We build instruments for yeast genetics laboratories, whose staff pick single spores off agar and lay them out in a grid. We need a yeast dissection micromanipulator: a microscope with a moving stage and a fine glass needle, for one person at a bench.

1. It takes 90 mm Petri dishes, 14 mm high, and plates of 127.76 × 85.48 mm, up to 14.5 mm high. A filled one weighs 0.15 kg.
2. The operator steers the needle by hand, scaled down at least 25:1 and alike in both directions, over at least 0.6 mm. On a dish, the needle must reach a field of 65 × 50 mm.
3. The stage moves at 20 mm/s or more and returns to stored positions within 0.05 mm.
4. Focus steps are finer than 5 µm. No focus setting may drive an objective into a dish or plate. The image stays sharp with 5 N resting on the eyepieces.
5. Changing a dish or needle needs 80 mm of free height above the dish. Focus must be there again afterwards.
6. It uses our stock optics: RMS objectives (parfocal 45 mm, longest 36 mm), a trinocular head with a 43 mm seat, a C-mount camera, and a panel computer with VESA 75 holes.
7. It meets IEC 61010-1. Open moving parts may press with 150 N at most. A spill must not reach mains parts.
8. It is wiped daily with 70 % ethanol.
9. It fits a bench space 800 mm wide and 600 mm deep, under a shelf at 800 mm, in every position. Mass is 35 kg at most.
10. It runs on 230 V and draws at most 75 W, without the computer.
11. We sell 60 a year as a premium product. Precision and long service count for more than cost.
12. We are a small precision machining shop. There is no money for moulds or dies, and one fitter builds each instrument with hand tools. A failed motor must be replaceable without realigning its axis.

---

**Which side of the agar**

The optics settle the layout. The longest objective is 36 mm with a parfocal length of 45, so its nose stands 9 mm from the agar. A needle from above would have to share that gap with its holder, whose head alone is 8.9 mm high. I turn the dish upside down, look through its bottom and the agar, and bring the needle up from below.

The needle's head then lies in the light path, so it is clear acrylic. An LED and condenser under the table shine up through a glass window.

Focusing by moving the dish would change the distance between needle and agar. So the dish keeps its height, and the optics move.

**Carrying a dish with nothing beneath it**

A stacked stage under the dish would block the light and the needle. I put the X guide behind the light axis, in a trough in the table: two 12 mm ball rails, 50 mm apart. The Y guide rides on the X carriage, left of the dish, and carries an open frame to the right. The needle holder enters from the right, under an arch in that frame.

The price is an overhang of 96 mm from the Y rail to a dish's centre, and 112.5 mm to a plate's. A filled plate makes only 0.15 × 9.81 × 0.1125 = 0.17 N m there, and the frame's own weight adds about 0.2 N m. One such block is rated for about 25 N m in roll, so one rail with two preloaded blocks will do.

Travel is 126 × 100 mm between hard stops, and the limit sensors trip 0.5 mm before each. The usable field is smaller, because the holder's head rises into the frame's opening. That opening is 75 mm deep and the head 8.1 wide, which leaves 67 mm front to back. Sideways about 78 mm of agar can be reached.

A belt would be faster, but it would drift when the current is off. A screw of 2 mm lead holds itself and gives 10 µm a full step. At 25 mm/s it turns at 750 rpm. A sprung nut takes out the backlash.

The stage is open, so force is limited from above as well. The motor holds 0.4 N m at 1 A, and I set its driver to 0.3 A. At 35 % screw efficiency it stalls at 2π × 0.12 × 0.35 / 0.002 = 132 N. Running torque still gives about 66 N. The X axis moves roughly 3 kg, which takes less than 1 N to accelerate at 0.25 m/s²; the rest is for friction and bellows.

All three motors have the same kind of drive unit. Two flanged bearings sit in a housing with screws of its own, preloaded by a lock nut, so the coupling carries no thrust. The motor has a separate flange, held in the housing by two set screws. With those and the coupling's motor-side screw loose, the motor comes off and the bearings stay.

**An arm that lifts and comes back**

Head, camera and nosepiece sit on an overarm. Sliding it up 80 mm would need a tall column, so I hinge it 204 mm behind the light axis and open it 30°. That gives about 110 mm above the dish.

The arm's weight makes about 5.9 N m. Two springs pull on a line 23 mm behind the hinge. At an estimated 98 N each when shut, they carry 4.5 N m. Over the swing at most 1.8 N m is left. Two friction inserts of 1 N m each would exceed that by only 0.2 N m, and once worn they would let a half-open arm sink onto a hand at the needle. So they hold 1.5 N m each, which leaves 2 × 1.5 − 1.8 = 1.2 N m.

The same friction could stop the shut arm just short of its rests. So two ball plungers run on hardened plates, and the hole for the shut position lies 0.4 mm past the ball. The ball stays on the rim and keeps pulling the arm down. Two hardened pads then land on two set screws.

Fine focus lifts the hinge and all it carries, about 5 kg, with an M8 × 0.5 screw. At 12 % efficiency the motor gives 2π × 0.2 × 0.12 / 0.0005 = 300 N, of which I count on 250, against 50 N. One full step is 2.5 µm, and the weight keeps the thread on one flank. Hard stops lie 0.5 mm either side of the middle. Coarse focus is a hand knob on an M14 × 2 screw with 33.5 mm of travel.

**Thirty-two to one**

Two more motors could scale the hand's movement down, but a plain lever does it without drives or wiring. I hang a rod from a ball. The hand holds it 192 mm below the ball's centre, and a small dome 6 mm above the centre drives the needle: 192 / 6 = 32. A swing of 3.3° each way gives 2 × 6 × sin 3.3° = 0.69 mm.

The dome sits in a conical cup on a leaf spring, which presses it down with 4 to 8 N and leaves no play. Two crossed ball guides make both directions alike.

A ring round the rod lifts the whole unit by 18 mm, and the needle meets the agar after 14. The ring only pushes; a ball rail guides the lift, so thread play doesn't reach the needle. A sensor sees when the needle is down, and only then may the stage run to its limits.

**Making sixty**

At this volume I mill aluminium 6061-T6 for nearly all structure and anodise or coat it. That asks for inside corners with a cutter's radius, and for reference ledges that set the rails straight. Dowels locate the frame, column and hinge posts. The two focus nuts are bronze, their screws and the pendant stainless, and the ring brass. The electronics case is laser-cut, bent steel. The arm's cover and the joystick's shells are printed in PA12, since no mould would pay. Rails, lead screws, motors, sensors and optics are bought.

**Leads, assembly, service**

Supply and controller sit in a tray under the table, with mains kept to the left. The Y motor's lead and its two sensor leads hang in a loop behind the stage, between a clip and a gland. The stop button cuts the motor supply, and the screws hold their axes.

The fitter starts with table, legs and lamp, then builds X and Y. The focus column with its arm is built aside and set on two dowels. The electronics follow. Manipulator and joystick slide into dovetails at the sides, and head, camera and screen come last. The rear panel can be laid down with its leads on.

**Check against the brief**

- Dishes and plates: met; the frame has a seat for each, 90.6 mm wide and 129 × 86.5 mm.
- Needle: met, 0.69 mm, at 32:1 with the rod held at its tip. Held more than 42 mm above the tip, it falls below 25:1. The rod is free for 62 mm, so its upper 20 mm needs a guard against the hand, which isn't drawn yet.
- Field of 65 × 50 mm: met, within 78 × 67; its diagonal of 82 mm also fits the dish's inner 86.
- Stage speed: designed for 25 mm/s; torque at 0.3 A and 750 rpm is to be tested.
- Return within 0.05 mm: to be tested. The stage has no encoder, so lost steps show only at the next homing.
- Focus step: met, 2.5 µm.
- No objective into a dish or plate: met for a dish, not shown for the tallest plate. With both slides on their lower stops and the nosepiece in a detent, 2 mm and 0.5 mm are left. Between detents the nose's edge dips 0.26 mm, which leaves 1.7 and 0.2 mm. The tolerances from frame to nose must be added up before release, and the arm's back made longer if they exceed 0.2 mm. The arm's back sets this where it lands on the saddle. Were it 1.5 mm shorter, plates above 13.5 mm high could be touched even in a detent; as it is, there is room there for 13.5 + 1.5 = 15 mm, for 1.5 mm less coarse travel.
- 5 N on the eyepieces: to be tested. I estimate up to 0.7 µm/N, so 3.5 µm, against about 5 µm depth of field.
- Free height: met, about 110 mm. Return of focus is to be tested.
- Stock optics and screen: met, with RMS threads, a 43 mm seat, a C-mount adaptor and a VESA 75 plate.
- 150 N: not shown yet; 132 N by calculation. A screw that runs easier than 35 % would press harder, and at 40 % it would reach 150 N. So each stage is to be measured, and its current lowered where needed before the driver is sealed. The focus drive is stronger, but it moves only 1 mm, and an objective that meets a hand lifts the hinged arm.
- IEC 61010-1 as a whole and spills: to be tested. The case lies under the table, and its rear panel has a sealed lid.
- Ethanol: missed for one piece. The acrylic needle head can craze, and must be wiped with water. It must be milled from clear polymethylpentene, which ethanol leaves alone; that hardly takes glue, so its hold on the shank has to be worked out. The dish lever would craze in acrylic too, but needn't be clear, so it is milled from aluminium and anodised.
- Space: met. Width is 708 mm, and depth about 490 with the lead loops. With the arm open, the camera lead's arch reaches 350 + 192 sin 30° + 282 cos 30° = 690 mm.
- Mass: met, 30 kg.
- Power: met. The motors' 24 V × 1.5 A and the 5 V side's 2.5 W make about 39 W, before supply losses. With some 2 W for the sensors and a supply only 80 % efficient, that is 51 W.
- Motor change: met; the screw stays in its bearings, and their housing stays screwed down.
- Long service: not shown. The life of the lead nuts, hinge inserts and moving leads has to be worked out.
- Cost: not costed.

Two more margins are thin. Whether the plungers seat the arm against the hinge inserts' 3 N m of friction is to be tested. The needle holder reaches 159 mm beyond its vee, and its vibration must be tried on a real bench.

**The needle's head**

The polymethylpentene head isn't in the model that follows yet. It holds up the release.

design.py (build123d, millimetres) builds the pieces and their assembly, and ends with product, the parts list, where each made piece names the folder of its shop programs. Its other words: bodies: what moves as one, the first standing still; joins: how the copies of a body hold; joints: a tree, each at 0 in the pose drawn; stops: copies that meet at the end of a range; loops: pins that close a linkage; couples: gears, screws, belts and cables; followers: pushed along until they touch; springs: their two ends; cables: drawn only; order: each copy with the way it comes from, and how far; show: about six seconds of the product at work; beside: lies by the product; slings: cloth or cord fast to two bodies; yearly: how many are made in a year; spec: the ratings, loads, sizes and flows of such a product; drives: what moves each axis; tools: tool points with their payload; unit: two parts of one bought reducer or screw. Part 1 of 6:

FILE: design.py
import math

from build123d import *


RIGHT, LEFT, BACK, FRONT, UP, DOWN = (1, 0, 0), (-1, 0, 0), (0, 1, 0), (0, -1, 0), (0, 0, 1), (0, 0, -1)
CUT = Mode.SUBTRACT
SIDES = (-1, 1)
LEAD_IN = 0.4
EDGE_BREAK = 0.3  # the square edges of the table, legs, side rails and screen bar are chamfered so much
PRESS = 0.03  # a shaft over its hole
NUT_PRESS = 0.003  # a bronze nut over its hole, as a share of the diameter
PLAY = 0.05  # a shaft under its hole
TIGHT = 0.02  # a reamed hole under a ground pin or ring
RIBS = 0.09  # what the knurl or ribs of a bought part stand over its hole
DOWEL_D, DOWEL_OUT, SMALL_DOWEL_D = 4, 5, 3  # ISO 2338: half is pressed into one piece, half slips into the other
DOWEL_PRESS, DOWEL_SLIP, SMALL_DOWEL_PRESS = DOWEL_D - TIGHT, DOWEL_D + TIGHT, SMALL_DOWEL_D - TIGHT
LEDGE = 1.5  # a reference edge that a rail or its block is pushed against

# ISO metric threads: pitch, tap drill, clearance hole, counterbore, head diameter, key
METRIC = {3: (0.5, 2.5, 3.4, 6.5, 5.5, 2.5), 4: (0.7, 3.3, 4.5, 8, 7, 3), 5: (0.8, 4.2, 5.5, 10, 8.5, 4), 6: (1, 5, 6.6, 11, 10, 5), 8: (1.25, 6.8, 9, 15, 13, 6)}

# Stand
AXIS_X = 12  # the optical axis stands right of the table's middle, at y = 0
TABLE_Z, TABLE_T, TABLE_HALF, TABLE_FRONT, TABLE_REAR, TABLE_R, TABLE_REAR_R = 206, 20, 150, -88, 244, 8, 30
TOP = TABLE_Z + TABLE_T
TROUGH_Y, TROUGH_W, TROUGH_DEPTH, LUG_END = 75, 82, 8, 181  # trough of the X guide
TROUGH_Z = TOP - TROUGH_DEPTH
WINDOW_D, WINDOW_T, WINDOW_DROP, WINDOW_WELL, LIGHT_D = 40, 3, 2, 46, 32
FOOT_D, FOOT_T, FRONT_FEET, REAR_FEET = 14, 2, (14, -73), (138, 152)
LEG_FRONT, LEG_T, LEG_HALF, LEG_STEM, LEG_KNEE, LEG_TIP, LEG_BLEND, LEG_EDGE = -83, 18, 145, 25, 131, 174, 45, 3
REAR_LEG_Y, REAR_LEG_T, REAR_LEG_HALF, ARCH_HALF, ARCH_Z = 135, 25, 148, 97, 32
PANEL_HALF, PANEL_LOW, PANEL_HIGH, PANEL_T = 90, 80, 160, 2  # switch pocket behind the rear leg
MAIN_SWITCH_AT, STOP_BUTTON_AT, LEAD_HOLE_AT, STOP_BUTTON_D = (-70, 135), (70, 135), (-20, 145), 16  # x, z: mains keeps to the left
NEEDLE_SOCKET_AT, NEEDLE_SOCKET_D, NEEDLE_SOCKET_L, NEEDLE_PLUG_L = (30, 148), 10, 14, 30  # M8 sensor socket on an M10 x 0.75 barrel
SIDE_IN, SIDE_T, SIDE_LUG, SIDE_LUG_T, DOCK_X, DOCK_HALF = 95, 38, 72, 12, 134, 31
SIDE_Z = TABLE_Z - SIDE_T
SIDE_SCREWS = [(130, -48), (118, 27), (125, 125)]
LEG_SCREW_X, REAR_SCREW_X, LEG_SCREW_Z = 82, 108, (178, 196)
DOVETAIL_Z, DOVETAIL_W, DOVETAIL_H, DOVETAIL_ANGLE, TONGUE_L, TONGUE_PITCH = 184, 40, 16, 60, 39, 12
GROOVE_PLAY, GROOVE_FLANK = 0.6, 12
DOVETAIL_RUN = 1 / math.tan(math.radians(DOVETAIL_ANGLE))
LEVER_X, LEVER_Z, LEVER_HUB, LEVER_DROP = 107, 192, 28, 46

# Electronics case
CASE_HALF, CASE_Z, CASE_REAR, CASE_T, CASE_R, CASE_FLANGE, FLANGE_END = 130, 65, 268, 1.5, 1.5, 18, 234
CASE_FRONT = REAR_LEG_Y + REAR_LEG_T + 0.5
CASE_SCREWS = [(s * 141, y) for s in SIDES for y in (175, 212)]
CASE_FLOOR = CASE_Z + CASE_T
CASE_END, LID_FRONT, LID_TOP, PANEL_FLANGE = CASE_REAR - CASE_R - CASE_T, FLANGE_END + 1.5, TABLE_Z - 2, 20  # the rear panel's lid reaches under the table
PANEL_SCREWS, SEAL_W, SEAL_T = [(256, z) for z in (85, 185)], 6, 3
SUPPLY_AT, SUPPLY_SIZE, SUPPLY_PITCH = (-74, 213), (97, 99, 30), 55  # Mean Well LRS-75-24
BOARD_AT, BOARD_W, BOARD_D, BOARD_T, STANDOFF_H = (52, 213), 140, 92, 1.6, 8
BOARD_HOLES = [(i * 65, j * 41) for i in SIDES for j in SIDES]
PLUG_ROW, PLUG_H = 38, 7
PLUGS = {"supply": (-60, -22), "y motor": (-32, -PLUG_ROW), "fine motor": (-6, -PLUG_ROW), "x motor": (20, -PLUG_ROW), "stop": (46, -PLUG_ROW), "usb": (22, 14), "joystick": (-42, PLUG_ROW), "lamp": (47, PLUG_ROW), **{f"sensor {k + 1}": (12 * k - 19, PLUG_ROW) for k in range(5)}, "top sensor": (60, 0), "needle sensor": (60, -18)}
INLET_AT, INLET_CUT, SOCKET_AT, USB_AT, USB_D = (-85, 135), (27, 31), (10, 135), (70, 135), 16
SOCKET_PITCH, SOCKET_CUT, SOCKET_BODY, PLUG_FACE, PLUG_SHOULDER = 33.3, (28.8, 11.4), (27.5, 10.7), 7, 20  # 15-way D-sub, shell A
EARTH_AT, LEG_EARTH, TABLE_EARTH, CASE_EARTH = (-45, 135), (-108, REAR_LEG_Y + REAR_LEG_T, 135), (-60, 205, TABLE_Z), (-CASE_HALF, 234, 130)
GLAND_D, GLAND_BORE, GLAND_L, GLANDS_AT, SIDE_GLAND_AT = 16, 10, 25, [(-20, 112), (105, 112)], (194, 182)  # M16 x 1.5
VENT_W, VENT_L, VENT_PITCH, VENT_COUNT, VENT_Y, VENT_Z = 4, 60, 10, 5, 195, 130  # under the table's overhang

# Lamp
LAMP_Z, LAMP_W, LAMP_H, LAMP_WELL, LAMP_THREAD = 62, 44, 28, 10, 30
TUBE_D, TUBE_BORE, TUBE_FLANGE, TUBE_FLANGE_T, TUBE_SPIGOT, TUBE_SCREW, RIB_H = 44, 24, 66, 6, 8, 19.5, 24
CONDENSER_D, CONDENSER_H, CONDENSER_SEAT, LED_PITCH, LAMP_LEAD, LEAD_BUSH_D = 36, 30, 30.3, 18, (8.5, 7), 8
DIMMER_Z, DIMMER_THREAD, DIMMER_PITCH, DIMMER_DEPTH = 8, 12, 0.75, 10.5
IRIS_X, IRIS_DROP, IRIS_H = 12, 12, 14  # a window in the tube for the iris ring and the filter tray
CONDENSER_LOCK = 9  # a set screw so far under the table holds the condenser above its iris ring

# Ball guides: MGN12C, the long block of MGN12H for both focus slides, and MGN9C in the manipulator
RAIL_W, RAIL_H, RAIL_PITCH, RAIL_SEAT, GUIDE_H, BLOCK_L, BLOCK_W = 12, 8, 25, 3.5, 13, 34.7, 27
BLOCK_HOLES = [(i * 7.5, j * 10) for i in SIDES for j in SIDES]
LONG_BLOCK_L, LONG_HOLES = 45.4, [(i * 10, j * 10) for i in SIDES for j in SIDES]
MINI_RAIL_W, MINI_RAIL_H, MINI_PITCH, MINI_SEAT, MINI_H, MINI_BLOCK_L, MINI_BLOCK_W, MINI_LEDGE = 9, 6.5, 20, 3, 10, 28.9, 20, 1
MINI_HOLES = [(i * 5, j * 7.5) for i in SIDES for j in SIDES]
X_RAIL_L, Y_RAIL_L, COARSE_RAIL_L, FINE_RAIL_L = 295, 220, 81, 50

# Drive unit of all three motors: z runs from the housing's seat toward the nut
MOTOR_W, MOTOR_L, MOTOR_BELL, MOTOR_PILOT, MOTOR_SHAFT, MOTOR_SHAFT_L, SHAFT_FLAT = 42, 39, 10, 22, 5, 20, 2  # NEMA 17
MOTOR_HOLES, MOTOR_THREAD = [(i * 15.5, j * 15.5) for i in SIDES for j in SIDES], 4.5
HOUSING_L, HOUSING_GROOVES, HOUSING_GROOVE, HOUSING_R = 22, (-16, -9), (2, 1.5), 5
NOSE_D, NOSE_L, HOUSING_FLOOR = 26, 25.5, 16
HOUSING_HOLES, HOUSING_SUNK = [(i * 13.5, j * 13.5) for i in SIDES for j in SIDES], 5  # the housing has screws of its own
SEAM_Z, SPIGOT_END, MOTOR_SUNK = HOUSING_GROOVES[0], -9.5, 3.5  # the motor is screwed to a flange, which parts from the housing at a groove
SPIGOT_SCREW_Z, SPIGOT_WAYS, DIMPLE_R = -11.8, (RIGHT, BACK), 9.5  # two set screws stand in dimples of the flange's spigot
COUPLING_D, COUPLING_ENDS, COUPLING_GRIP, COUPLING_SCREWS = 16, (-9, 11), 7, (-5.5, 7.5)
BEARING_BORE, BEARING_D, BEARING_W, BEARING_FLANGE, FLANGE_T, INNER_RING_D = 5, 19, 6, 22, 1.5, 10.2  # F635
HOUSING_BORE = BEARING_FLANGE + 0.5  # the inner bearing's flange passes down it, and it takes the motor flange's spigot
SCREW_D, SCREW_L, SCREW_LEAD, NUT_PITCH = 8, 160, 2, 16  # Tr8x2, whose root of 5.5 stands over the journal
STUB_D, STUB_FLAT, STUB_PLAY = 4, 1.5, 0.02  # the screw's end in the coupling
NUT_BOSS, NUT_FLANGE, NUT_SPRING, NUT_FOLLOWER = (10, 2), (22, 3.5), (13, 17), (14, 8)  # diameter and length: the sprung anti-backlash nut
NUT_WALL, NUT_ROOM, NUT_REACH = 2, NUT_FOLLOWER[0] / 2 + 0.5, NUT_FLANGE[1] + NUT_SPRING[1] + NUT_FOLLOWER[1] + 3  # its seat, and its pocket in a carriage
SHOULDER_Z, JOURNAL_END, LOCK_FACE = NOSE_L + FLANGE_T, COUPLING_ENDS[1] - COUPLING_GRIP, HOUSING_FLOOR - FLANGE_T
LOCK_PITCH, LOCK_NUT_T, LOCK_THREAD = 0.5, 2.5, (COUPLING_ENDS[1], LOCK_FACE + 0.1)  # M5 x 0.5: the nut draws both inner rings and their shim against the shoulder
SHIM_T = SHOULDER_Z - LOCK_FACE - 2 * BEARING_W  # picked to leave the bearings 50 N of preload
PLATE_T = 6
JOURNAL_D = BEARING_BORE - 0.005  # h5: the inner rings slide up to the shim
BUFFER_AT = 17.5  # a dowel beside the nose is the stage's end stop, and the housing backs it

# Limit sensors: each sees steel up to 1.6 away, at a spot near its tip
SENSOR_L, SENSOR_W, SENSOR_HOLE, SENSOR_SPOT, SENSOR_GAP, SENSOR_RANGE = 24, 6, -4, 9, 0.8, 1.6
TRIP = 0.5  # a sensor trips so far before the end stop
FLAG_W, FLAG_T, FLAG_REACH, FLAG_PITCH = 14, 1.5, 12.5, 8
SENSOR_DROP = FLAG_T + SENSOR_GAP + SENSOR_W  # from a carriage's underside to its sensors' seat

# X guide
X_TRAVEL = (-114, 12)  # between the joystick's dome and the spine
X_RAILS, X_BLOCKS, X_SCREW_Z = (-25, 25), (-10, 112), 232
X_CARRIAGE_Z, X_CARRIAGE_T, X_CARRIAGE_END, X_CARRIAGE_HALF, X_LAP_T = TROUGH_Z + GUIDE_H, 10, 135, 39, 6
X_PLATE_T, X_PLATE_FRONT, X_PLATE_REAR, X_PLATE_LOW, X_PLATE_TOP = 12, 11, 110, 228, 274
X_PLATE_SCREWS, X_END_SCREWS = (-25, 25), (-30, 30)
X_END_HALF, X_END_TOP = 37, 278
X_BELLOWS = (66, 229, 276)  # width, bottom, top
X_FLAG, X_SENSOR_Y, X_SENSOR_Z, SENSOR_WIRE_X, X_NUT_SUNK = -24, 5.5, X_CARRIAGE_Z - SENSOR_DROP, -70, 2
X_STOP = X_CARRIAGE_END + X_TRAVEL[0] - METRIC[5][4] / 2  # the nut plate meets a screw's head
X_SENSORS = [X_FLAG + end + s * (FLAG_W / 2 - SENSOR_SPOT - TRIP) for s, end in zip(SIDES, X_TRAVEL)]

# Y guide
Y_TRAVEL = (-15, 85)
Y_GUIDE_X, BED_HALF, BED_Z, BED_T, BED_FRONT, BED_REAR = -64, 22, 229, 18, -102, 172
BED_TOP = BED_Z + BED_T
Y_RAIL_X, Y_RAIL_Y, Y_BLOCKS, Y_SCREW_X, Y_SCREW_Z = 6, 18, (-43, 5), -14, 259  # x from the bed's middle
BED_SCREWS = [(x, TROUGH_Y + y) for x in (-16, 17) for y in (-31, 31)]
BED_DOWELS, Y_STOP_Z = [(-16, TROUGH_Y - 21), (17, TROUGH_Y + 21)], 264
Y_END_SCREWS = [(-15, 4), (1, 4), (16, 13)]  # x, z over the bed's underside
Y_FLAG, Y_SENSOR_X, WIRE_GROOVE_X, WIRE_EXIT_Y, CLIP_Z, CLIP_DROP = 30, -14.5, -6, 150, 254, 12
CLIP_BORE, CLIP_R = 6, 4.2  # the P-clip closes on the motor's lead and both sensors' leads
Y_SENSORS = [Y_FLAG + end + s * (FLAG_W / 2 - TRIP) + SENSOR_SPOT for s, end in zip(SIDES, Y_TRAVEL)]
Y_CARRIAGE = (-42, 23, -68, 52)  # left, right, front, rear
Y_CARRIAGE_Z, Y_CARRIAGE_H, Y_COVER_T = 249, 23.5, 1.5
Y_SENSOR_Z, Y_PLATE_LEFT = Y_CARRIAGE_Z - SENSOR_DROP, Y_SCREW_X - 24
Y_COVER_SCREWS = [(-11, -58), (-11, 12)]
Y_PLATE_TOP, Y_PLATE_SCREWS = 280, [(-33, 12), (14, 17)]
END_PLATE_T, END_PLATE_TOP, END_SCREW_X, END_SCREW_Z = 7, 268, 13, (214, 234)
STOP_BLOCK = (84, 13, 18)

# Dish frame: takes a 90 mm Petri dish or a plate of 127.76 x 85.48 (ANSI/SLAS 1)
FRAME_Z, FRAME_T, FRAME_RIGHT, FRAME_FRONT, FRAME_REAR = 244, 9, 128, -86, 26
FRAME_WALL_TOP, FRAME_RIM_TOP = 269, 264  # all that passes under an objective is lower than the dish
FRAME_LEFT = Y_GUIDE_X + Y_CARRIAGE[1]
DISH_AT, DISH_D, DISH_H, DISH_SEAT, DISH_SEAT_D, AGAR_T = (38, -28), 88, 14, 2, 90.6, 4
OPENING, PLATE_SEAT = (-13, 118, -66, 9), (129, 86.5, 1)  # a dish of 85 can't tip through
FRAME_WALL, FRAME_REAR_WALL, FRAME_ARCH, FRAME_RELIEF = 14, 6, 6.5, 3
FRAME_SCREW_Z, FRAME_DOWELS, POST_AT = 264, (-62, 21), (-9, 259)
DISH_PIVOT, DISH_SPRING_X, DISH_LEVER_T, DISH_OPEN = (4, -79), -20, 7.8, 10.3
DISH_SHUT, DISH_STOP_AT, DISH_SPRING_D, DISH_SPRING_SEAT = -8, (-14, 0.5), 5, 10  # without a dish the lever lands on a pin in a slot under it
SHOULDER_D, SHOULDER_L = 5, 8

# Spine and fine focus: x from the optical axis
FINE_TRAVEL, COARSE_TRAVEL = 0.75, (-8.5, 25)
FINE_STOP, FINE_STOPS = 0.5, [(s * 27.5, 199) for s in SIDES]  # so far down the deck lands on two pads, and so far up it meets the heads of two shoulder screws
FINE_SENSOR_X, FINE_SENSOR_Z = 5, 262  # a sensor trips at each end of the travel, before the stop
TARGET_L, TARGET_GAPS = 12, [round(SENSOR_RANGE - s * FINE_TRAVEL / 2, 1) for s in SIDES]  # set screws over the home sensor and the top sensor
SPINE_HALF, SPINE_FRONT, SPINE_REAR, SPINE_H = 40, 161, 222, 51
SPINE_WEB, FINE_Y, FINE_PITCH, FINE_RAIL_X, FINE_RAIL_Z, FINE_TIP = 19, 192, 0.5, 25, 252, 40
SPINE_SCREWS = [(s * 32, y) for s in SIDES for y in (178, 214)]
SPINE_DOWELS, HOME_LEAD_Z = [(s * 32, 201) for s in SIDES], 11
FOCUS_T, FOCUS_Z, DECK_Z, DECK_T = 12, 229, 278, 14
FOCUS_FRONT, DECK_TOP = SPINE_FRONT - GUIDE_H - FOCUS_T, DECK_Z + DECK_T
FOCUS_COVER_T, FOCUS_COVER_SCREWS = 1.5, [(s * 25, z) for s in SIDES for z in (7, 46)]
DECK_SCREWS, POST_SCREWS, POST_DOWELS, HOME_Y = (-25, -14, 14, 25), (188, 216), (195, 209), 157.5
REST_X, REST_Y, REST_PAD_D, REST_PAD_T = 33, FOCUS_FRONT + FOCUS_T / 2, 10, 3  # hardened pads under the saddle's walls lie on two set screws
POST_LEG_Z, POST_LEG_W = 240, 12
FINE_NUT_D, FINE_NUT_L, COARSE_NUT_D = 14, 8.5, 20
HINGE_Y, HINGE_Z, HINGE_R, HINGE_T, HINGE_OPEN, HINGE_BARREL, HINGE_PIN = 204, 350, 12, 10, 30, 14, 8
STOP_PIN_D, STOP_PIN_L, STOP_PIN_RISE, EAR_R = 8, 30, 16, 9
SADDLE_Z, SADDLE_T, SADDLE_FRONT, SADDLE_HALF, SADDLE_LEDGE, APRON_T, APRON_H = 293, 8, 118, 47, 4, 6, 16
SADDLE_WALL, SADDLE_H, SADDLE_BOSS = 5, 27, 10  # two walls inside the bellows carry the overarm's moment to the upright
UPRIGHT_T, UPRIGHT_HALF, UPRIGHT_TOP, HINGE_SET = 20, 39.5, 378, 7  # the hinge lies so far behind the upright's face
UPRIGHT_FOOT_T, UPRIGHT_FOOT_H, UPRIGHT_SUNK = 14, 11, 11  # its foot is thinner, and swings clear of the deck
UPRIGHT_SCREWS, BOSS_SCREWS = [(x, 4) for x in (-26, 0, 26)], [(s * 26, 20.5) for s in SIDES]  # x, z over the saddle's underside
UPRIGHT_FRONT = HINGE_Y - HINGE_SET
STOP_PIN_BACK = (UPRIGHT_T - HINGE_SET + STOP_PIN_D / 2 + STOP_PIN_RISE * math.sin(math.radians(HINGE_OPEN))) / math.cos(math.radians(HINGE_OPEN))
COARSE_Y, COARSE_D, COARSE_PITCH, COARSE_RAIL_X, COARSE_RAIL_Z, COARSE_BLOCK_Z = 157, 14, 2, 14.5, 343.5, 351  # M14
PLUNGER_AT, PLUNGER_D, PLUNGER_L, PLUNGER_BALL = (11, -42), 8, 16, 5  # y, z from the hinge: two ball plungers hold the overarm open, and draw it onto its rests
DETENT_T, DETENT_HOLE, DETENT_EDGES, DETENT_SCREWS = 3, 3.8, (-48.5, -22), (-43.5, -28)  # z from the hinge
DETENT_X = SPINE_HALF + HINGE_T - PLUNGER_L - 0.5  # the plate's outer face
DETENT_PAST = 0.4  # the hole for the shut arm lies so far past the ball, which stays on its rim and pulls
DETENT_DROP, DETENT_SHUT = ((PLUNGER_BALL - math.sqrt(PLUNGER_BALL ** 2 - chord ** 2)) / 2 for chord in (DETENT_HOLE, DETENT_HOLE - 2 * DETENT_PAST))
ANCHOR_X, ANCHOR_Z, ANCHOR_OUT, ANCHOR_D, ANCHOR_NECK = 9, 370, 9, 8, 5  # two springs behind the hinge carry three quarters of the overarm's moment
ARM_SPRING_D, ARM_SPRING_WIRE, HOOK_REACH = 14, 1.8, 4.5  # from an anchor's axis to the spring's body: the hook between them goes round the anchor's neck
KNOB_Z, KNOB_STEM, KNOB_HEAD, KNOB_SCREW_Z, KNOB_BORE = 370, (26, 38), (36, 26), 20, 10

# Overarm and optics
ARM_HALF, ARM_FRONT, ARM_TOP, ARM_LOW, ARM_NOSE_T, ARM_SLOPE = 43, -46, 352, 320, 12, (30, 112)
BACK_T, COVER_TOP, COVER_HALF, COVER_FRONT, COVER_WALL = 10, 382, 30, 48, 2.5
BACK_LOW = SADDLE_Z + SADDLE_T - COARSE_TRAVEL[0]  # the arm's back lands on the saddle's floor before an objective meets a dish or a plate 14.5 high
ARM_REAR = UPRIGHT_FRONT - GUIDE_H - BACK_T
CURTAIN_IN, CURTAIN_TOP, CURTAIN_REAR, ARM_WAIST = 40, 332, 190, 34
ARM_POCKET, BACK_SCREWS, COVER_SCREWS = (30, 62, 136, 14), [(s * 27, z) for s in SIDES for z in (327, 345)], [(s * 18, 124) for s in SIDES]
WING_FRONT, WING_REAR, WING_LOW, WING_T, WING_SCREWS = 136, 191, 338, 6, (143, 155)
HEAD_SEAT, HEAD_SEAT_DEPTH, HEAD_GROOVE_D, HEAD_SCREW_DROP, NOSE_SCREW_R = 43, 7, 40, 3.8, 15.5
TURRET_TILT, TURRET_APEX, TURRET_REACH, TURRET_D, RMS = 15, 385, 73, 76, 20.32  # RMS objective thread
EYE_TILT, EYE_FACE, EYE_PITCH, EYE_BARREL, EYE_TUBE = 30, (-58, 34), 66, 23.2, 26
PHOTO_TUBE_Z, ADAPTOR_H, C_MOUNT, CAMERA_W, CAMERA_H = 67, 37, 25.4, 50, 95  # C-mount, 1 in x 32

# Screen and its arm
POST_X, POST_Y, ARM_TUBE, ARM_WALL, BAR_Z, BAR_ENDS = 78, 228, 19, 1.5, 395, (-45, 325)
SOCKET_H, SOCKET_DEPTH, SOCKET_SCREW_Z, TEE_Z, TEE_H, TEE_DEPTH = 60, 40, 45, 359, 50, 24
TEE_SCREWS = (7, 17)
SCREEN_X, SCREEN_FRONT, SCREEN_Z, SCREEN_SIZE, PICTURE = 301, 98, 411, (298, 244, 50), (244, 186)
VESA, VESA_T, BRACKET_W, BRACKET_H, BRACKET_PITCH, BRACKET_TAIL = 75, 8, 30, 30, 16, 26  # VESA 75
VESA_Y = SCREEN_FRONT + SCREEN_SIZE[2]

# Needle manipulator: x from the pendant
PENDANT_X, MAN_HALF, MAN_LOW, MAN_JOINT, MAN_ARM, MAN_TOP, MAN_END, MAN_COLUMN = 190, 24, 97, 131, 178, 215, 125, 9
MAN_HEEL = DOCK_X - PENDANT_X
MAN_TOE, CHEEK_T, CHEEK_TOP, CHEEK_WAIST = 21, 4, 194, -8
CHEEK_SCREWS, CHEEK_HOLE = [(-48, 186), (-48, 146), (-48, 106), (-36, 104), (0, 124), (15, 104)], (0, 110)
SIDE_COVER_AT, SIDE_COVER_T, SIDE_COVER_SCREWS, SIDE_HOLES = (-19, 196), 1.5, [(x, 211) for x in (-8, 43, 103)], [(x, 193.5) for x in (3, 99)]
CHANNEL_HALF, CHANNEL_Z, CAVITY = 19.5, 183, (-36, 22)
RING_Z, RING_D, RING_T, RING_THREAD, RING_PITCH, RING_BORE = 68, 38, 11, 25, 1.5, 18.5  # M25 x 1.5
NEEDLE_LIFT = MAN_LOW - RING_Z - RING_T
COLLAR_D, COLLAR_T, COLLAR_THREAD, COLLAR_L, COLLAR_BORE = 28, 2.5, 20, 8, 16  # M20 x 1
LIFT_Z, LIFT_BACK = MAN_JOINT + COLLAR_T, CAVITY[0] + GUIDE_H
LIFT_RIGHT, LIFT_HALF, LIFT_HEAD, LIFT_TOP, LIFT_WALL, LIFT_FOOT = 17, 16, 186, 204, 10, 6
LIFT_RAIL_L, LIFT_BLOCK_Z, LIFT_PINS = 60, 171.5, 25  # the rail stays in its block by 2 or more at both ends
LIFT_STOP, LIFT_PIN_D, LIFT_PIN_OUT = NEEDLE_LIFT + 0.3, 6, 20.5  # a pin in the slide's foot meets the keeper just past the ring's stroke
LIFT_SPRING_AT, LIFT_SPRING_D, LIFT_SPRING_WIRE, LIFT_SPRING_L = (-2.5, 11.5), 9, 0.8, LIFT_PIN_OUT + LIFT_STOP  # round that pin; it keeps the slide on the ring
KEEPER_BOX, KEEPER_SCREWS = (-10, 8, 5, CHANNEL_HALF, 174, 185), [(x, 181.3) for x in (-4.5, 3.5)]
NEEDLE_TARGET, NEEDLE_TARGET_H = (-19.5, -10), 2.2  # a sensor in the ring block sees a steel screw's head under the slide while the needle is down
NEEDLE_SENSOR_X, NEEDLE_SENSOR_Z = NEEDLE_TARGET[0] - SENSOR_SPOT, LIFT_Z - NEEDLE_TARGET_H - SENSOR_GAP - SENSOR_W
SMALL_BUSH_D = 5
BALL_Z, BALL_D, BALL_STEM, DOME_R, DOME_RISE = 198, 14, (6.8, 13), 2, 6  # the dome on the ball moves 1 for the hand's 32
PENDANT_TIP, PENDANT_D, PENDANT_SWING, PENDANT_WAY = 6, 5, 3.3, 12.5
NEEDLE_REACH = DOME_RISE * math.sin(math.radians(PENDANT_SWING))
SEAT_D, SEAT_H, SEAT_GAP, SEAT_MOUTH, O_RING_ROOM = 17, 4, 2.5, 9.4, 1.25  # the O-ring is squeezed 17%
SEAT_THREAD, SEAT_THREAD_L, SEAT_HEAD, SEAT_HEAD_T = 22, 9.5, 28, 2.5  # M22 x 1
SEAT_FLOOR, SEAT_NUT_FACE = BALL_Z - SEAT_GAP - SEAT_H - O_RING_ROOM, LIFT_TOP - SEAT_HEAD_T
CROSS_RAIL_Z, SLIDE_LEFT, SLIDE_WALL, SLIDE_HALF, SLIDE_Z, SLIDE_T = 194, LIFT_RIGHT + MINI_H, 5.5, 14, 190, 5
NEEDLE_RAIL_X, NEEDLE_RAIL_L, TRIM_BLOCK_X, CARRIER_BLOCK_X = 74.5, 75, 56, 92
LEAF_T, LEAF_ROOT, LEAF_SEAT, LEAF_R, LEAF_SCREWS = 0.3, -13.5, 1, 1.5, [(-18.5, s * 5) for s in SIDES]
LEAF_W, LEAF_TAIL_W, LEAF_FREE = 9, 18, 5.5  # the tongue is bent so many degrees further than it sits
SLIDE_LIP = 1.2  # the slide plate hangs on its block by a lip, which sets the leaf's height
CUP_D, CUP_SPIGOT, CUP_ANGLE, CUP_LOW, LEAF_REST, CUP_TOP = 6.5, 5, 60, 0.5, 1.3, 2.4  # heights over the dome's centre
CUP_APEX, CUP_TAPER = DOME_R / math.sin(math.radians(CUP_ANGLE / 2)), 2 * math.tan(math.radians(CUP_ANGLE / 2))
CARRIER_Z, CARRIER_T, CARRIER_HALF, CARRIER_ENDS, END_BLOCK = SLIDE_Z + SLIDE_T + MINI_H, 7, 18, (-24, 130), (15, 22)
LEAF_RISE = CARRIER_Z + LEAF_SEAT - LEAF_T - BALL_Z - DOME_RISE  # of the leaf's root over the dome's centre
LEAF_SLOPE = math.degrees(math.atan2(LEAF_RISE, -LEAF_ROOT) - math.asin(LEAF_REST / math.hypot(LEAF_RISE, LEAF_ROOT)))
TRIM, TRIM_Z, TRIM_THREAD, TRIM_PITCH, TRIM_NECK = 3, 219, 8, 1, 6.6  # M8 x 1
TRIM_KNOB, TRIM_CLIP = (14, 16), (5, 11)  # DIN 6799: it meets the carrier at the end of the trim
TRIM_SLIDE_Z, TRIM_SLIDE_T, TRIM_FOOT, TRIM_LUG = CARRIER_Z + CARRIER_T + 0.5, 5, (11, 11.5), (106, 110)
TRIM_REACH, TRIM_SPRING_D, TRIM_SPRING_L, TRIM_SPRING_Z = CARRIER_ENDS[1] - TRIM_LUG[1], 4.2, 23, CARRIER_Z + 4.5
TRIM_SPRING_X = TRIM_BLOCK_X - TRIM_FOOT[0] - TRIM_SPRING_L
TOP_PLATE_Z, TOP_PLATE_T, TOP_PLATE_ENDS, FINGER_FLUTES = TRIM_SLIDE_Z + TRIM_SLIDE_T, 11.5, (-19, 105), range(80, 101, 5)
SWING_X, SWING = -8, 1  # the top plate swings on a dowel, which centres the needle front to back
GUIDE_POST_AT, LOCK_AT, CLAMP_AT, CONNECTOR_X = (70, 10), (96, 10), (35, 7.5), 30
STRAP_D, STRAP_T, STRAP_HEEL, STRAP_SUNK = 18, 5, 6, 1
HOLDER_Z, HOLDER_D, HOLDER_L, HOLDER_HEAD = 229.5, 5, 284, (23.8, 8.1, 8.9)
NEEDLE_D, NEEDLE_L, AGITATOR_X = 1, 21, 163
PAD_AT = (307, 58)

# Joystick: x from the stick
STICK_X, JOY_Z, JOY_T, JOY_LEFT, JOY_HALF, JOY_LID, JOY_BOWL, JOY_WALL = -215, 197, 14, -43, 36, 17, 45, 2.5
JOY_DOME = (28, 13)
JOY_RIGHT, JOY_HEEL = -TABLE_HALF - 1.5 - STICK_X, -DOCK_X - STICK_X
GIMBAL_W, GIMBAL_H, GIMBAL_PITCH, STICK_D, STICK_TILT, STICK_PULL = 36, 24, 28, 8, 8, 2
LID_SCREWS, BOWL_SCREWS, JOY_SOCKET_X = [(x, s * 24) for x in (-30, 42) for s in SIDES], [(-24, 0), (30, 0)], 8
STICK_PIVOT_Z = JOY_Z - 10
BUTTON_BLOCK, BUTTON_Z, BUTTONS = (20, 24, 49), 97, (33, 14)
GRIP_Z, GRIP_THREAD, GRIP_STUD, ENCODER_D, ENCODER_H = 34, 10, 11.5, 16, 14


# Features that many pieces share. Each works inside the BuildPart that calls it.

def facing(at, way, along=None):
    """The place at a point whose z looks that way."""
    return Plane(origin=at, x_dir=along, z_dir=way).location


def work_plane(axis, at):
    """Across an axis; its two coordinates are the other two, in the order x, y, z."""
    return {"x": Plane.YZ.offset(at), "y": Plane.XZ.offset(-at), "z": Plane.XY.offset(at)}[axis]


def outline(points, plane):
    """A closed sketch through (u, v) or (u, v, corner radius)."""
    with BuildSketch(plane) as sketch:
        Polygon(*[p[:2] for p in points], align=None)
        for p in points:
            if len(p) > 2 and p[2]:
                fillet(sketch.vertices().sort_by_distance(p[:2])[0], p[2])
    return sketch.sketch


def prism(axis, points, start, end, mode=Mode.ADD):
    extrude(outline(points, work_plane(axis, start)), end - start, dir={"x": RIGHT, "y": BACK, "z": UP}[axis], mode=mode)


def rect(u0, u1, v0, v1, r=0):
    return [(u0, v0, r), (u1, v0, r), (u1, v1, r), (u0, v1, r)]


def block(x0, x1, y0, y1, z0, z1, r=0, mode=Mode.ADD):
    prism("z", rect(x0, x1, y0, y1, r), z0, z1, mode)


def mirrored(half):
    """A whole outline from its right half."""
    return half + [(-p[0], *p[1:]) for p in reversed(half)]


def turned(steps, mode=Mode.ADD):
    """Revolves (diameter, z) or (diameter, z, corner radius) about z."""
    revolve(outline([(p[0] / 2, *p[1:]) for p in steps], Plane.XZ), Axis.Z, mode=mode)


def shaft(*steps, bore=0, edge=LEAD_IN):
    """Revolves lengths (diameter, from, to), one after the other up z, and chamfers each outer corner."""
    points = [(bore, steps[0][1])]
    for k, (d, z0, z1) in enumerate(steps):
        below, above = (steps[i][0] if 0 <= i < len(steps) else 0 for i in (k - 1, k + 1))
        points += [(d - 2 * edge, z0), (d, z0 + edge)] if d > below + 2 * edge else [(d, z0)]
        points += [(d, z1 - edge), (d - 2 * edge, z1)] if d > above + 2 * edge else [(d, z1)]
    turned(points + [(bore, steps[-1][2])])


def pegs(d, length, points, way=UP, mode=Mode.ADD):
    """Cylinders that stand on the points."""
    with Locations(*[facing(p, way) for p in points]):
        Cylinder(d / 2, length, align=(Align.CENTER, Align.CENTER, Align.MIN), mode=mode)


def bored(d, depth, points, way=UP, lead=0, pointed=False):
    """Holes into a face that looks that way, with a lead-in chamfer or a drill's point."""
    under = (Align.CENTER, Align.CENTER, Align.MAX)
    with Locations(*[facing(p, way) for p in points]):
        Cylinder(d / 2, depth, align=under, mode=CUT)
        if lead:
            Cone(d / 2, d / 2 + lead, lead, align=under, mode=CUT)
        if pointed:
            with Locations((0, 0, -depth)):
                Cone(0, d / 2, d / 2 / math.tan(math.radians(70)), align=under, mode=CUT)


def tapped(size, depth, points, way=UP):
    """Blind threads; the tap drill goes three pitches deeper."""
    pitch, drill = METRIC[size][:2]
    bored(size, depth, points, way)
    bored(drill, depth + 3 * pitch, points, way, pointed=True)


def cleared(size, depth, points, way=UP, sunk=0):
    """Clearance holes, counterbored for a cap screw if sunk."""
    bored(METRIC[size][2], depth, points, way)
    if sunk:
        bored(METRIC[size][3], sunk, points, way)


def flutes(d, count, cutter, depth, z0, z1):
    """Grip flutes round a diameter."""
    with Locations((0, 0, (z0 + z1) / 2)), PolarLocations(d / 2 + cutter / 2 - depth, count):
        Cylinder(cutter / 2, z1 - z0, mode=CUT)


def doweled(fit, points, way=UP):
    """Blind reamed holes that take half a dowel each."""
    bored(fit, DOWEL_OUT + 1, points, way, lead=0.3, pointed=True)


def rail_holes(length, pitch=RAIL_PITCH):
    count = int((length - 10) // pitch) + 1
    return [(k - (count - 1) / 2) * pitch for k in range(count)]


def motor_seat(at, way):
    """Takes a drive housing: its bearing nose and the threads of its four screws, through a wall of PLATE_T."""
    bored(NOSE_D + 0.1, PLATE_T, [at], way, lead=LEAD_IN)
    bored(3, PLATE_T, [(facing(at, way) * Pos(*p)).position for p in HOUSING_HOLES], way)


X_RAIL_SCREWS = [(x, TROUGH_Y + y) for y in X_RAILS for x in (rail_holes(X_RAIL_L)[k] for k in (0, 2, 4, 7, 9, 11))]
Y_RAIL_SCREWS = [Y_RAIL_Y + y for y in rail_holes(Y_RAIL_L)[::2]]
X_BLOCK_SCREWS = [(x + u, y + v) for x in X_BLOCKS for y in X_RAILS for u, v in BLOCK_HOLES]
Y_BLOCK_SCREWS = [(Y_RAIL_X + v, y + u) for y in Y_BLOCKS for u, v in BLOCK_HOLES]
FINE_RAIL_SCREWS = [(s * FINE_RAIL_X, FINE_RAIL_Z + z) for s in SIDES for z in rail_holes(FINE_RAIL_L)]
FINE_BLOCK_SCREWS = [(s * FINE_RAIL_X + v, FINE_RAIL_Z + u) for s in SIDES for u, v in LONG_HOLES]
COARSE_RAIL_SCREWS = [(s * COARSE_RAIL_X, COARSE_RAIL_Z + z) for s in SIDES for z in rail_holes(COARSE_RAIL_L)]
COARSE_BLOCK_SCREWS = [(s * COARSE_RAIL_X + v, COARSE_BLOCK_Z + u) for s in SIDES for u, v in LONG_HOLES]
TUBE_SCREWS = [(i * TUBE_SCREW, j * TUBE_SCREW) for i in SIDES for j in SIDES]
NOSE_SCREWS = [(NOSE_SCREW_R * math.cos(math.radians(a)), NOSE_SCREW_R * math.sin(math.radians(a))) for a in (90, 210, 330)]
GIMBAL_SCREWS = [(i * GIMBAL_PITCH / 2, j * GIMBAL_PITCH / 2) for i in SIDES for j in SIDES]
VESA_SCREWS = [(i * VESA / 2, j * VESA / 2) for i in SIDES for j in SIDES]
TONGUE_SCREWS = [(s * TONGUE_PITCH / 2, DOVETAIL_Z + DOVETAIL_H / 2 - 1) for s in SIDES]
TONGUE_DOWELS = [(s * 12, DOVETAIL_Z + 4.5) for s in SIDES]
X_SENSOR_SCREWS = [(x - s * SENSOR_HOLE, TROUGH_Y + X_SENSOR_Y) for s, x in zip(SIDES, X_SENSORS)]
Y_SENSOR_SCREWS = [(Y_SENSOR_X, y + SENSOR_HOLE) for y in Y_SENSORS]
X_FLAG_SCREWS = [(X_FLAG + s * FLAG_PITCH / 2, X_SENSOR_Y - FLAG_REACH) for s in SIDES]
Y_FLAG_SCREWS = [(Y_SENSOR_X - FLAG_REACH, Y_FLAG + s * FLAG_PITCH / 2) for s in SIDES]
FINE_SENSORS = [(s * FINE_SENSOR_X, SPINE_FRONT, FINE_SENSOR_Z) for s in SIDES]
LIFT_RAIL_SCREWS = [(0, LIFT_Z + LIFT_RAIL_L / 2 + z) for z in rail_holes(LIFT_RAIL_L)]
LIFT_BLOCK_SCREWS = [(v, LIFT_BLOCK_Z + u) for u, v in BLOCK_HOLES]
LIFT_BLOCK_PINS = [((BLOCK_W + SMALL_DOWEL_D) / 2, LIFT_BLOCK_Z + s * LIFT_PINS / 2) for s in SIDES]
CROSS_RAIL_SCREWS = [(y, CROSS_RAIL_Z) for y in rail_holes(2 * LIFT_HALF, MINI_PITCH)]
CROSS_BLOCK_SCREWS = [(u, CROSS_RAIL_Z + v) for u, v in MINI_HOLES]
NEEDLE_RAIL_SCREWS = [(NEEDLE_RAIL_X + x, 0) for x in rail_holes(NEEDLE_RAIL_L, MINI_PITCH)]
TRIM_BLOCK_SCREWS, CARRIER_BLOCK_SCREWS = ([(x + u, v) for u, v in MINI_HOLES] for x in (TRIM_BLOCK_X, CARRIER_BLOCK_X))


# Stand

def make_table():
    y0, y1, floor = TROUGH_Y - TROUGH_W / 2, TROUGH_Y + TROUGH_W / 2, TABLE_T - TROUGH_DEPTH
    with BuildPart() as table:
        prism("z", [(-TABLE_HALF, TABLE_FRONT, TABLE_R), (TABLE_HALF, TABLE_FRONT, TABLE_R), (TABLE_HALF, y0 - 2, 11), (LUG_END, y0 - 2, 1), (LUG_END, y1 + 2, 1), (TABLE_HALF, y1 + 2, 11), (TABLE_HALF, TABLE_REAR, TABLE_REAR_R), (-TABLE_HALF, TABLE_REAR, TABLE_REAR_R)], 0, TABLE_T)
        block(-TABLE_HALF, LUG_END, y0, y1, floor + LEDGE, TABLE_T, mode=CUT)
        block(-TABLE_HALF, LUG_END, y0, TROUGH_Y + X_RAILS[1] + RAIL_W / 2, floor, TABLE_T, mode=CUT)  # the rear rail lies against the step
        bored(WINDOW_WELL, WINDOW_DROP, [(AXIS_X, 0, TABLE_T)])
        bored(WINDOW_D + 0.2, WINDOW_DROP + WINDOW_T, [(AXIS_X, 0, TABLE_T)])
        bored(LIGHT_D, TABLE_T, [(AXIS_X, 0, TABLE_T)])
        block(AXIS_X - 23, AXIS_X + 23, FINE_Y - 29, FINE_Y + 27, 0, TABLE_T, 5.5, CUT)  # the focus motor hangs through
        for x in X_SENSORS:
            block(x - SENSOR_L / 2, x + SENSOR_L / 2, TROUGH_Y + X_SENSOR_Y - SENSOR_W / 2, TROUGH_Y + X_SENSOR_Y + SENSOR_W / 2, floor, X_SENSOR_Z - TABLE_Z, 1)
        tapped(3, 6, [(*p, floor) for p in X_RAIL_SCREWS] + [(*p, X_SENSOR_Z - TABLE_Z) for p in X_SENSOR_SCREWS])
        bored(5, floor, [(X_STOP, TROUGH_Y, floor)])
        doweled(DOWEL_SLIP, [(AXIS_X + x, y, TABLE_T) for x, y in SPINE_DOWELS])
        tapped(4, 11, [(*TABLE_EARTH[:2], 0)], DOWN)
        bored(12, floor, [(SENSOR_WIRE_X, TROUGH_Y + X_SENSOR_Y, floor)], lead=1)
        tapped(5, 10, [(s * x, y, 0) for s in SIDES for x, y in SIDE_SCREWS], DOWN)
        tapped(4, 10, [(AXIS_X + x, y, 0) for x, y in TUBE_SCREWS] + [(*p, 0) for p in CASE_SCREWS], DOWN)
        cleared(5, TABLE_T, [(AXIS_X + x, y, 0) for x, y in SPINE_SCREWS], DOWN)
        cleared(8, TABLE_T, [(POST_X, POST_Y, 0)], DOWN)
        tapped(4, 12, [(LUG_END, TROUGH_Y + y, floor / 2) for y in X_END_SCREWS], RIGHT)
    return table.part


def make_front_leg():
    with BuildPart() as leg:
        prism("y", mirrored([(LEG_STEM, FOOT_T, 4), (LEG_STEM, LEG_KNEE, LEG_BLEND), (LEG_HALF, LEG_TIP, 12), (LEG_HALF, TABLE_Z, 4)]), 0, LEG_T)
        fillet(leg.faces().sort_by(Axis.Y)[0].edges(), LEG_EDGE)
        cleared(6, LEG_T, [(s * LEVER_X, 0, LEVER_Z) for s in SIDES], FRONT)
        tapped(5, 10, [(s * LEG_SCREW_X, LEG_T, z) for s in SIDES for z in LEG_SCREW_Z], BACK)
    return leg.part


def make_rear_leg():
    with BuildPart() as leg:
        prism("y", mirrored([(ARCH_HALF, ARCH_Z, 11), (ARCH_HALF, FOOT_T, 3), (REAR_LEG_HALF, FOOT_T, 3), (REAR_LEG_HALF, TABLE_Z)]), 0, REAR_LEG_T)
        prism("y", rect(-PANEL_HALF, PANEL_HALF, PANEL_LOW, PANEL_HIGH, 11), PANEL_T + 4, REAR_LEG_T, CUT)
        for x, z in (STOP_BUTTON_AT, MAIN_SWITCH_AT):
            prism("y", rect(x - 16, x + 16, z - 16, z + 16, 6), PANEL_T, REAR_LEG_T, CUT)
        prism("y", rect(x - 9.8, x + 9.8, z - 6.65, z + 6.65, 1.1), 0, PANEL_T, CUT)
        bored(STOP_BUTTON_D + 0.2, PANEL_T, [(STOP_BUTTON_AT[0], 0, STOP_BUTTON_AT[1])], FRONT)
        bored(LEAD_BUSH_D, PANEL_T + 4, [(LEAD_HOLE_AT[0], 0, LEAD_HOLE_AT[1])], FRONT, lead=LEAD_IN)
        bored(NEEDLE_SOCKET_D + 0.2, PANEL_T + 4, [(NEEDLE_SOCKET_AT[0], 0, NEEDLE_SOCKET_AT[1])], FRONT)
        tapped(4, 11, [(LEG_EARTH[0], REAR_LEG_T, LEG_EARTH[2])], BACK)
        cleared(5, REAR_LEG_T, [(s * REAR_SCREW_X, REAR_LEG_T, z) for s in SIDES for z in LEG_SCREW_Z], BACK, 15)
    return leg.part

def make_side_rail():
    """The right one. It ties the legs to the table and takes a unit's tongue."""
    front, groove = LEG_FRONT + LEG_T, DOVETAIL_Z - SIDE_Z
    with BuildPart() as rail:
        prism("z", [(SIDE_LUG, front), (LEG_HALF, front), (LEG_HALF, -DOCK_HALF, 2), (DOCK_X, -DOCK_HALF, 4.2), (DOCK_X, DOCK_HALF, 4.2), (LEG_HALF, DOCK_HALF, 2), (LEG_HALF, REAR_LEG_Y), (SIDE_IN, REAR_LEG_Y), (SIDE_IN, front + SIDE_LUG_T, 6), (SIDE_LUG, front + SIDE_LUG_T, 2)], 0, SIDE_T)
        half = (DOVETAIL_W + GROOVE_PLAY) / 2
        neck = half - GROOVE_FLANK * DOVETAIL_RUN
        prism("x", [(y - GROOVE_PLAY / 2, z) for y, z in mirrored([(half, groove), (neck, groove + GROOVE_FLANK), (neck, SIDE_T)])], SIDE_IN, DOCK_X, CUT)
        cleared(5, SIDE_T, [(*p, 0) for p in SIDE_SCREWS], DOWN, 6)
        cleared(5, SIDE_LUG_T, [(LEG_SCREW_X, front, z - SIDE_Z) for z in LEG_SCREW_Z], FRONT)
        tapped(5, 12, [(REAR_SCREW_X, REAR_LEG_Y, z - SIDE_Z) for z in LEG_SCREW_Z], BACK)
        bored(6, 16, [(LEVER_X, front, LEVER_Z - SIDE_Z)], FRONT)
        bored(5, -front - 12, [(LEVER_X, front, LEVER_Z - SIDE_Z)], FRONT)
    return rail.part


def make_left_side_rail():
    with BuildPart() as rail:
        add(mirror(make_side_rail(), Plane.YZ, mode=Mode.PRIVATE))
    return rail.part


def make_tongue():
    with BuildPart() as tongue:
        prism("x", mirrored([(DOVETAIL_W / 2, 0), (DOVETAIL_W / 2 - DOVETAIL_H * DOVETAIL_RUN, DOVETAIL_H)]), -TONGUE_L, 0)
        cleared(4, TONGUE_L, [(-TONGUE_L, y, z - DOVETAIL_Z) for y, z in TONGUE_SCREWS], LEFT, 8)
        doweled(DOWEL_PRESS, [(0, y, z - DOVETAIL_Z) for y, z in TONGUE_DOWELS], RIGHT)
    return tongue.part


def make_case():
    """A tray; the rear leg closes its front and the table its top, and it is wired through its open rear."""
    t, r, big, high = CASE_T, CASE_R, CASE_R + CASE_T, TABLE_Z - CASE_Z
    edge = CASE_HALF + CASE_FLANGE
    with BuildPart() as case:
        prism("y", mirrored([(CASE_HALF, 0, big), (CASE_HALF, high - t, r), (edge, high - t), (edge, high), (CASE_HALF - t, high, big), (CASE_HALF - t, t, r)]), CASE_FRONT, CASE_END)
        prism("z", mirrored([(edge - 10, FLANGE_END), (edge, FLANGE_END - 10), (edge, CASE_END)]), LID_TOP - t - 0.5 - CASE_Z, high, CUT)
        bored(GLAND_D + 0.2, t, [(CASE_HALF, SIDE_GLAND_AT[0], SIDE_GLAND_AT[1] - CASE_Z)], RIGHT)
        bored(4, t, [Vector(CASE_EARTH) - (0, 0, CASE_Z)], LEFT)
        cleared(4, t, [(*p, high) for p in CASE_SCREWS])
        cleared(3, t, [(SUPPLY_AT[0], SUPPLY_AT[1] + s * SUPPLY_PITCH / 2, t) for s in SIDES])
        bored(4.2, t, [(BOARD_AT[0] + x, BOARD_AT[1] + y, t) for x, y in BOARD_HOLES])
        for s in SIDES:
            bored(4.2, t, [(s * CASE_HALF, y, z - CASE_Z) for y, z in PANEL_SCREWS], (s, 0, 0))
        with BuildSketch(Plane.YZ):
            with Locations((VENT_Y, VENT_Z - CASE_Z)), GridLocations(VENT_PITCH, 0, VENT_COUNT, 1):
                SlotOverall(VENT_L, VENT_W, rotation=90)
        extrude(amount=CASE_HALF, both=True, mode=CUT)
    return case.part


def make_rear_panel():
    """Its lid sheds what runs off the table past the case's walls."""
    t, r, big, high = CASE_T, CASE_R, CASE_R + CASE_T, LID_TOP - CASE_Z
    half, inside, front = CASE_HALF + t, CASE_REAR - t, CASE_REAR - PANEL_FLANGE
    with BuildPart() as panel:
        prism("z", mirrored([(half, CASE_REAR, big), (half, front), (CASE_HALF, front), (CASE_HALF, inside, r)]), 0, high - big - t)
        prism("x", [(inside, 0), (CASE_REAR, 0), (CASE_REAR, high, big), (LID_FRONT, high), (LID_FRONT, high - t), (inside, high - t, r)], big - half, half - big)
        block(-half, half, LID_FRONT, CASE_END - t, high - t, high)
        for (x, z), (w, h) in ((INLET_AT, INLET_CUT), (SOCKET_AT, SOCKET_CUT), (SOCKET_AT, (SOCKET_PITCH + 3.2, 3.2))):
            prism("y", rect(x - w / 2, x + w / 2, z - CASE_Z - h / 2, z - CASE_Z + h / 2, 1), inside, CASE_REAR, CUT)
        for d, (x, z) in [(USB_D + 0.2, USB_AT), *[(GLAND_D + 0.2, p) for p in GLANDS_AT], (4, EARTH_AT)]:
            bored(d, t, [(x, CASE_REAR, z - CASE_Z)], BACK)
        for s in SIDES:
            cleared(3, t, [(s * half, y, z - CASE_Z) for y, z in PANEL_SCREWS], (s, 0, 0))
    return panel.part


def make_controller():
    with BuildPart() as board:
        block(-BOARD_W / 2, BOARD_W / 2, -BOARD_D / 2, BOARD_D / 2, 0, BOARD_T)
        bored(3.2, BOARD_T, [(*p, BOARD_T) for p in BOARD_HOLES])
    return board.part


def make_lamp_tube():
    high = TABLE_Z - LAMP_Z - LAMP_H
    with BuildPart() as tube:
        shaft((LAMP_THREAD, -TUBE_SPIGOT, -3), (LAMP_THREAD - 2.4, -3, 0), (TUBE_D, 0, high - TUBE_FLANGE_T), (TUBE_FLANGE, high - TUBE_FLANGE_T, high), bore=TUBE_BORE, edge=0.8)
        bored(CONDENSER_D + 0.1, CONDENSER_SEAT, [(0, 0, high)], lead=LEAD_IN)
        block(IRIS_X, TUBE_D, -TUBE_D, TUBE_D, high - IRIS_DROP - IRIS_H, high - IRIS_DROP, mode=CUT)
        bored(3, TUBE_D / 2, [(-TUBE_D / 2, 0, high - CONDENSER_LOCK)], LEFT)
        cleared(4, TUBE_FLANGE_T, [(*p, high) for p in TUBE_SCREWS])
        flutes(TUBE_D, 14, 6, 3, 0, RIB_H)
    return tube.part


def make_lamp_block():
    half = LAMP_W / 2
    with BuildPart() as lamp:
        block(-half, half, -half, half, 0, LAMP_H, 3)
        bored(LAMP_THREAD, TUBE_SPIGOT + 1, [(0, 0, LAMP_H)])
        bored(LAMP_THREAD - 1, LAMP_WELL + 2, [(0, 0, LAMP_H)])
        tapped(3, 6, [(0, s * LED_PITCH / 2, LAMP_H - LAMP_WELL - 2) for s in SIDES])
        bored(DIMMER_THREAD, DIMMER_DEPTH, [(half, 0, DIMMER_Z)], RIGHT)
        bored(11.3, 17, [(half, 0, DIMMER_Z)], RIGHT)
        bored(5.5, half, [(LAMP_LEAD[0], half, DIMMER_Z)], BACK, pointed=True)  # the leads' way
        bored(LEAD_BUSH_D, 8, [(LAMP_LEAD[0], half, DIMMER_Z)], BACK, lead=LEAD_IN)
        bored(4.5, LAMP_H - LAMP_WELL - 2 - DIMMER_Z, [(*LAMP_LEAD, LAMP_H - LAMP_WELL - 2)], pointed=True)
    return lamp.part


# Drive unit

def make_drive_housing():
    half = MOTOR_W / 2
    width, depth = HOUSING_GROOVE
    with BuildPart() as housing:
        block(-half, half, -half, half, SEAM_Z, 0, HOUSING_R)
        for z in HOUSING_GROOVES:
            block(-half, half, -half, half, z, z + width, mode=CUT)
            block(depth - half, half - depth, depth - half, half - depth, z, z + width, HOUSING_R - depth)
        pegs(NOSE_D, NOSE_L, [(0, 0, 0)])
        chamfer(housing.edges().filter_by(GeomType.CIRCLE).sort_by(Axis.Z)[-1], LEAD_IN)
        bored(HOUSING_BORE, HOUSING_FLOOR - SEAM_Z, [(0, 0, SEAM_Z)], DOWN, lead=LEAD_IN)
        bored(BEARING_D - TIGHT / 2, NOSE_L - HOUSING_FLOOR, [(0, 0, NOSE_L)], lead=0.3)
        cleared(3, -SEAM_Z, [(*p, SEAM_Z) for p in HOUSING_HOLES], DOWN, HOUSING_SUNK)
        bored(3.5, half, [(half, 0, z) for z in COUPLING_SCREWS], RIGHT)  # the coupling's set screws go in here
        for way in SPIGOT_WAYS:
            bored(3, half, [Vector(way) * half + (0, 0, SPIGOT_SCREW_Z)], way)
    return housing.part


def make_motor_flange():
    """NEMA 17: it is screwed to the motor's own front threads, and comes off with the motor while the bearings stay."""
    half = MOTOR_W / 2
    with BuildPart() as flange:
        block(-half, half, -half, half, -HOUSING_L, SEAM_Z, HOUSING_R)
        shaft((HOUSING_BORE - PLAY, SEAM_Z - 1, SPIGOT_END))
        bored(MOTOR_PILOT + PLAY, 2.3, [(0, 0, -HOUSING_L)], DOWN, lead=LEAD_IN)
        bored(7, HOUSING_L, [(0, 0, SPIGOT_END)])
        cleared(3, HOUSING_L + SEAM_Z, [(*p, SEAM_Z) for p in MOTOR_HOLES], sunk=MOTOR_SUNK)
        for way in SPIGOT_WAYS:
            bored(3.1, HOUSING_BORE / 2 - DIMPLE_R, [Vector(way) * HOUSING_BORE / 2 + (0, 0, SPIGOT_SCREW_Z)], way)
    return flange.part


# X guide: y from the lead screw

def make_x_motor_plate():
    with BuildPart() as plate:
        prism("x", mirrored([(X_END_HALF, 0), (X_END_HALF, X_END_TOP - TABLE_Z, 8)]), 0, PLATE_T)
        motor_seat((PLATE_T, 0, X_SCREW_Z - TABLE_Z), RIGHT)
        bored(DOWEL_PRESS, PLATE_T, [(0, 0, X_SCREW_Z + BUFFER_AT - TABLE_Z)], LEFT, lead=0.3)
        cleared(4, PLATE_T, [(PLATE_T, y, (TABLE_T - TROUGH_DEPTH) / 2) for y in X_END_SCREWS], RIGHT)
    return plate.part


def make_x_carriage():
    left, lap = Y_GUIDE_X - BED_HALF, Y_GUIDE_X + BED_HALF + 0.5
    pocket = X_CARRIAGE_END + X_PLATE_T - X_NUT_SUNK - NUT_WALL - NUT_REACH
    with BuildPart() as carriage:
        block(left, X_CARRIAGE_END, -X_CARRIAGE_HALF, X_CARRIAGE_HALF, 0, X_CARRIAGE_T)
        block(left, lap, -X_CARRIAGE_HALF, X_CARRIAGE_HALF, X_LAP_T, X_CARRIAGE_T, mode=CUT)
        prism("z", [(-17, -5.5, 4.5), (X_CARRIAGE_END, -5.5), (X_CARRIAGE_END, 5.5), (-17, 5.5, 4.5)], 0, 6.5, CUT)  # tunnel of the lead screw
        prism("z", [(pocket, -NUT_ROOM, 3.2), (X_CARRIAGE_END, -NUT_ROOM), (X_CARRIAGE_END, NUT_ROOM), (pocket, NUT_ROOM, 3.2)], 0, X_SCREW_Z + NUT_ROOM - X_CARRIAGE_Z, CUT)  # room for the sprung nut
        block(X_BLOCKS[0], X_CARRIAGE_END, X_RAILS[1] - BLOCK_W / 2 - 3, X_RAILS[1] - BLOCK_W / 2, -LEDGE, 0)
        bored(DOWEL_PRESS, X_LAP_T, [(Y_GUIDE_X + x, y - TROUGH_Y, X_LAP_T) for x, y in BED_DOWELS], lead=0.3)
        cleared(3, X_CARRIAGE_T, [(*p, X_CARRIAGE_T) for p in X_BLOCK_SCREWS], sunk=5)
        bored(3, X_LAP_T, [(Y_GUIDE_X + x, y - TROUGH_Y, X_LAP_T) for x, y in BED_SCREWS])
        tapped(3, 6, [(*p, 0) for p in X_FLAG_SCREWS], DOWN)
        tapped(4, 10, [(X_CARRIAGE_END, y, X_CARRIAGE_T / 2) for y in X_PLATE_SCREWS], RIGHT)
    return carriage.part


def make_sensor_flag():
    """The steel tab under each carriage that its limit sensors see."""
    with BuildPart() as flag:
        block(-FLAG_W / 2, FLAG_W / 2, -4, FLAG_REACH + 4.5, 0, FLAG_T, 1)
        cleared(3, FLAG_T, [(s * FLAG_PITCH / 2, 0, FLAG_T) for s in SIDES])
    return flag.part


def nut_seat(at, way, depth):
    """Takes the boss of a lead screw's nut, its flange from behind, and its two screws lying level."""
    across, behind = Vector(way).cross(Vector(UP)) * NUT_PITCH / 2, Vector(at) - Vector(way) * depth
    bored(NUT_FLANGE[0] + 0.5, depth - NUT_WALL, [behind], -Vector(way))
    bored(NUT_BOSS[0] + 0.2, NUT_WALL, [Vector(at) - Vector(way) * NUT_WALL], -Vector(way), lead=0.3)
    bored(3.2, NUT_WALL, [Vector(at) + across * s for s in SIDES], way)
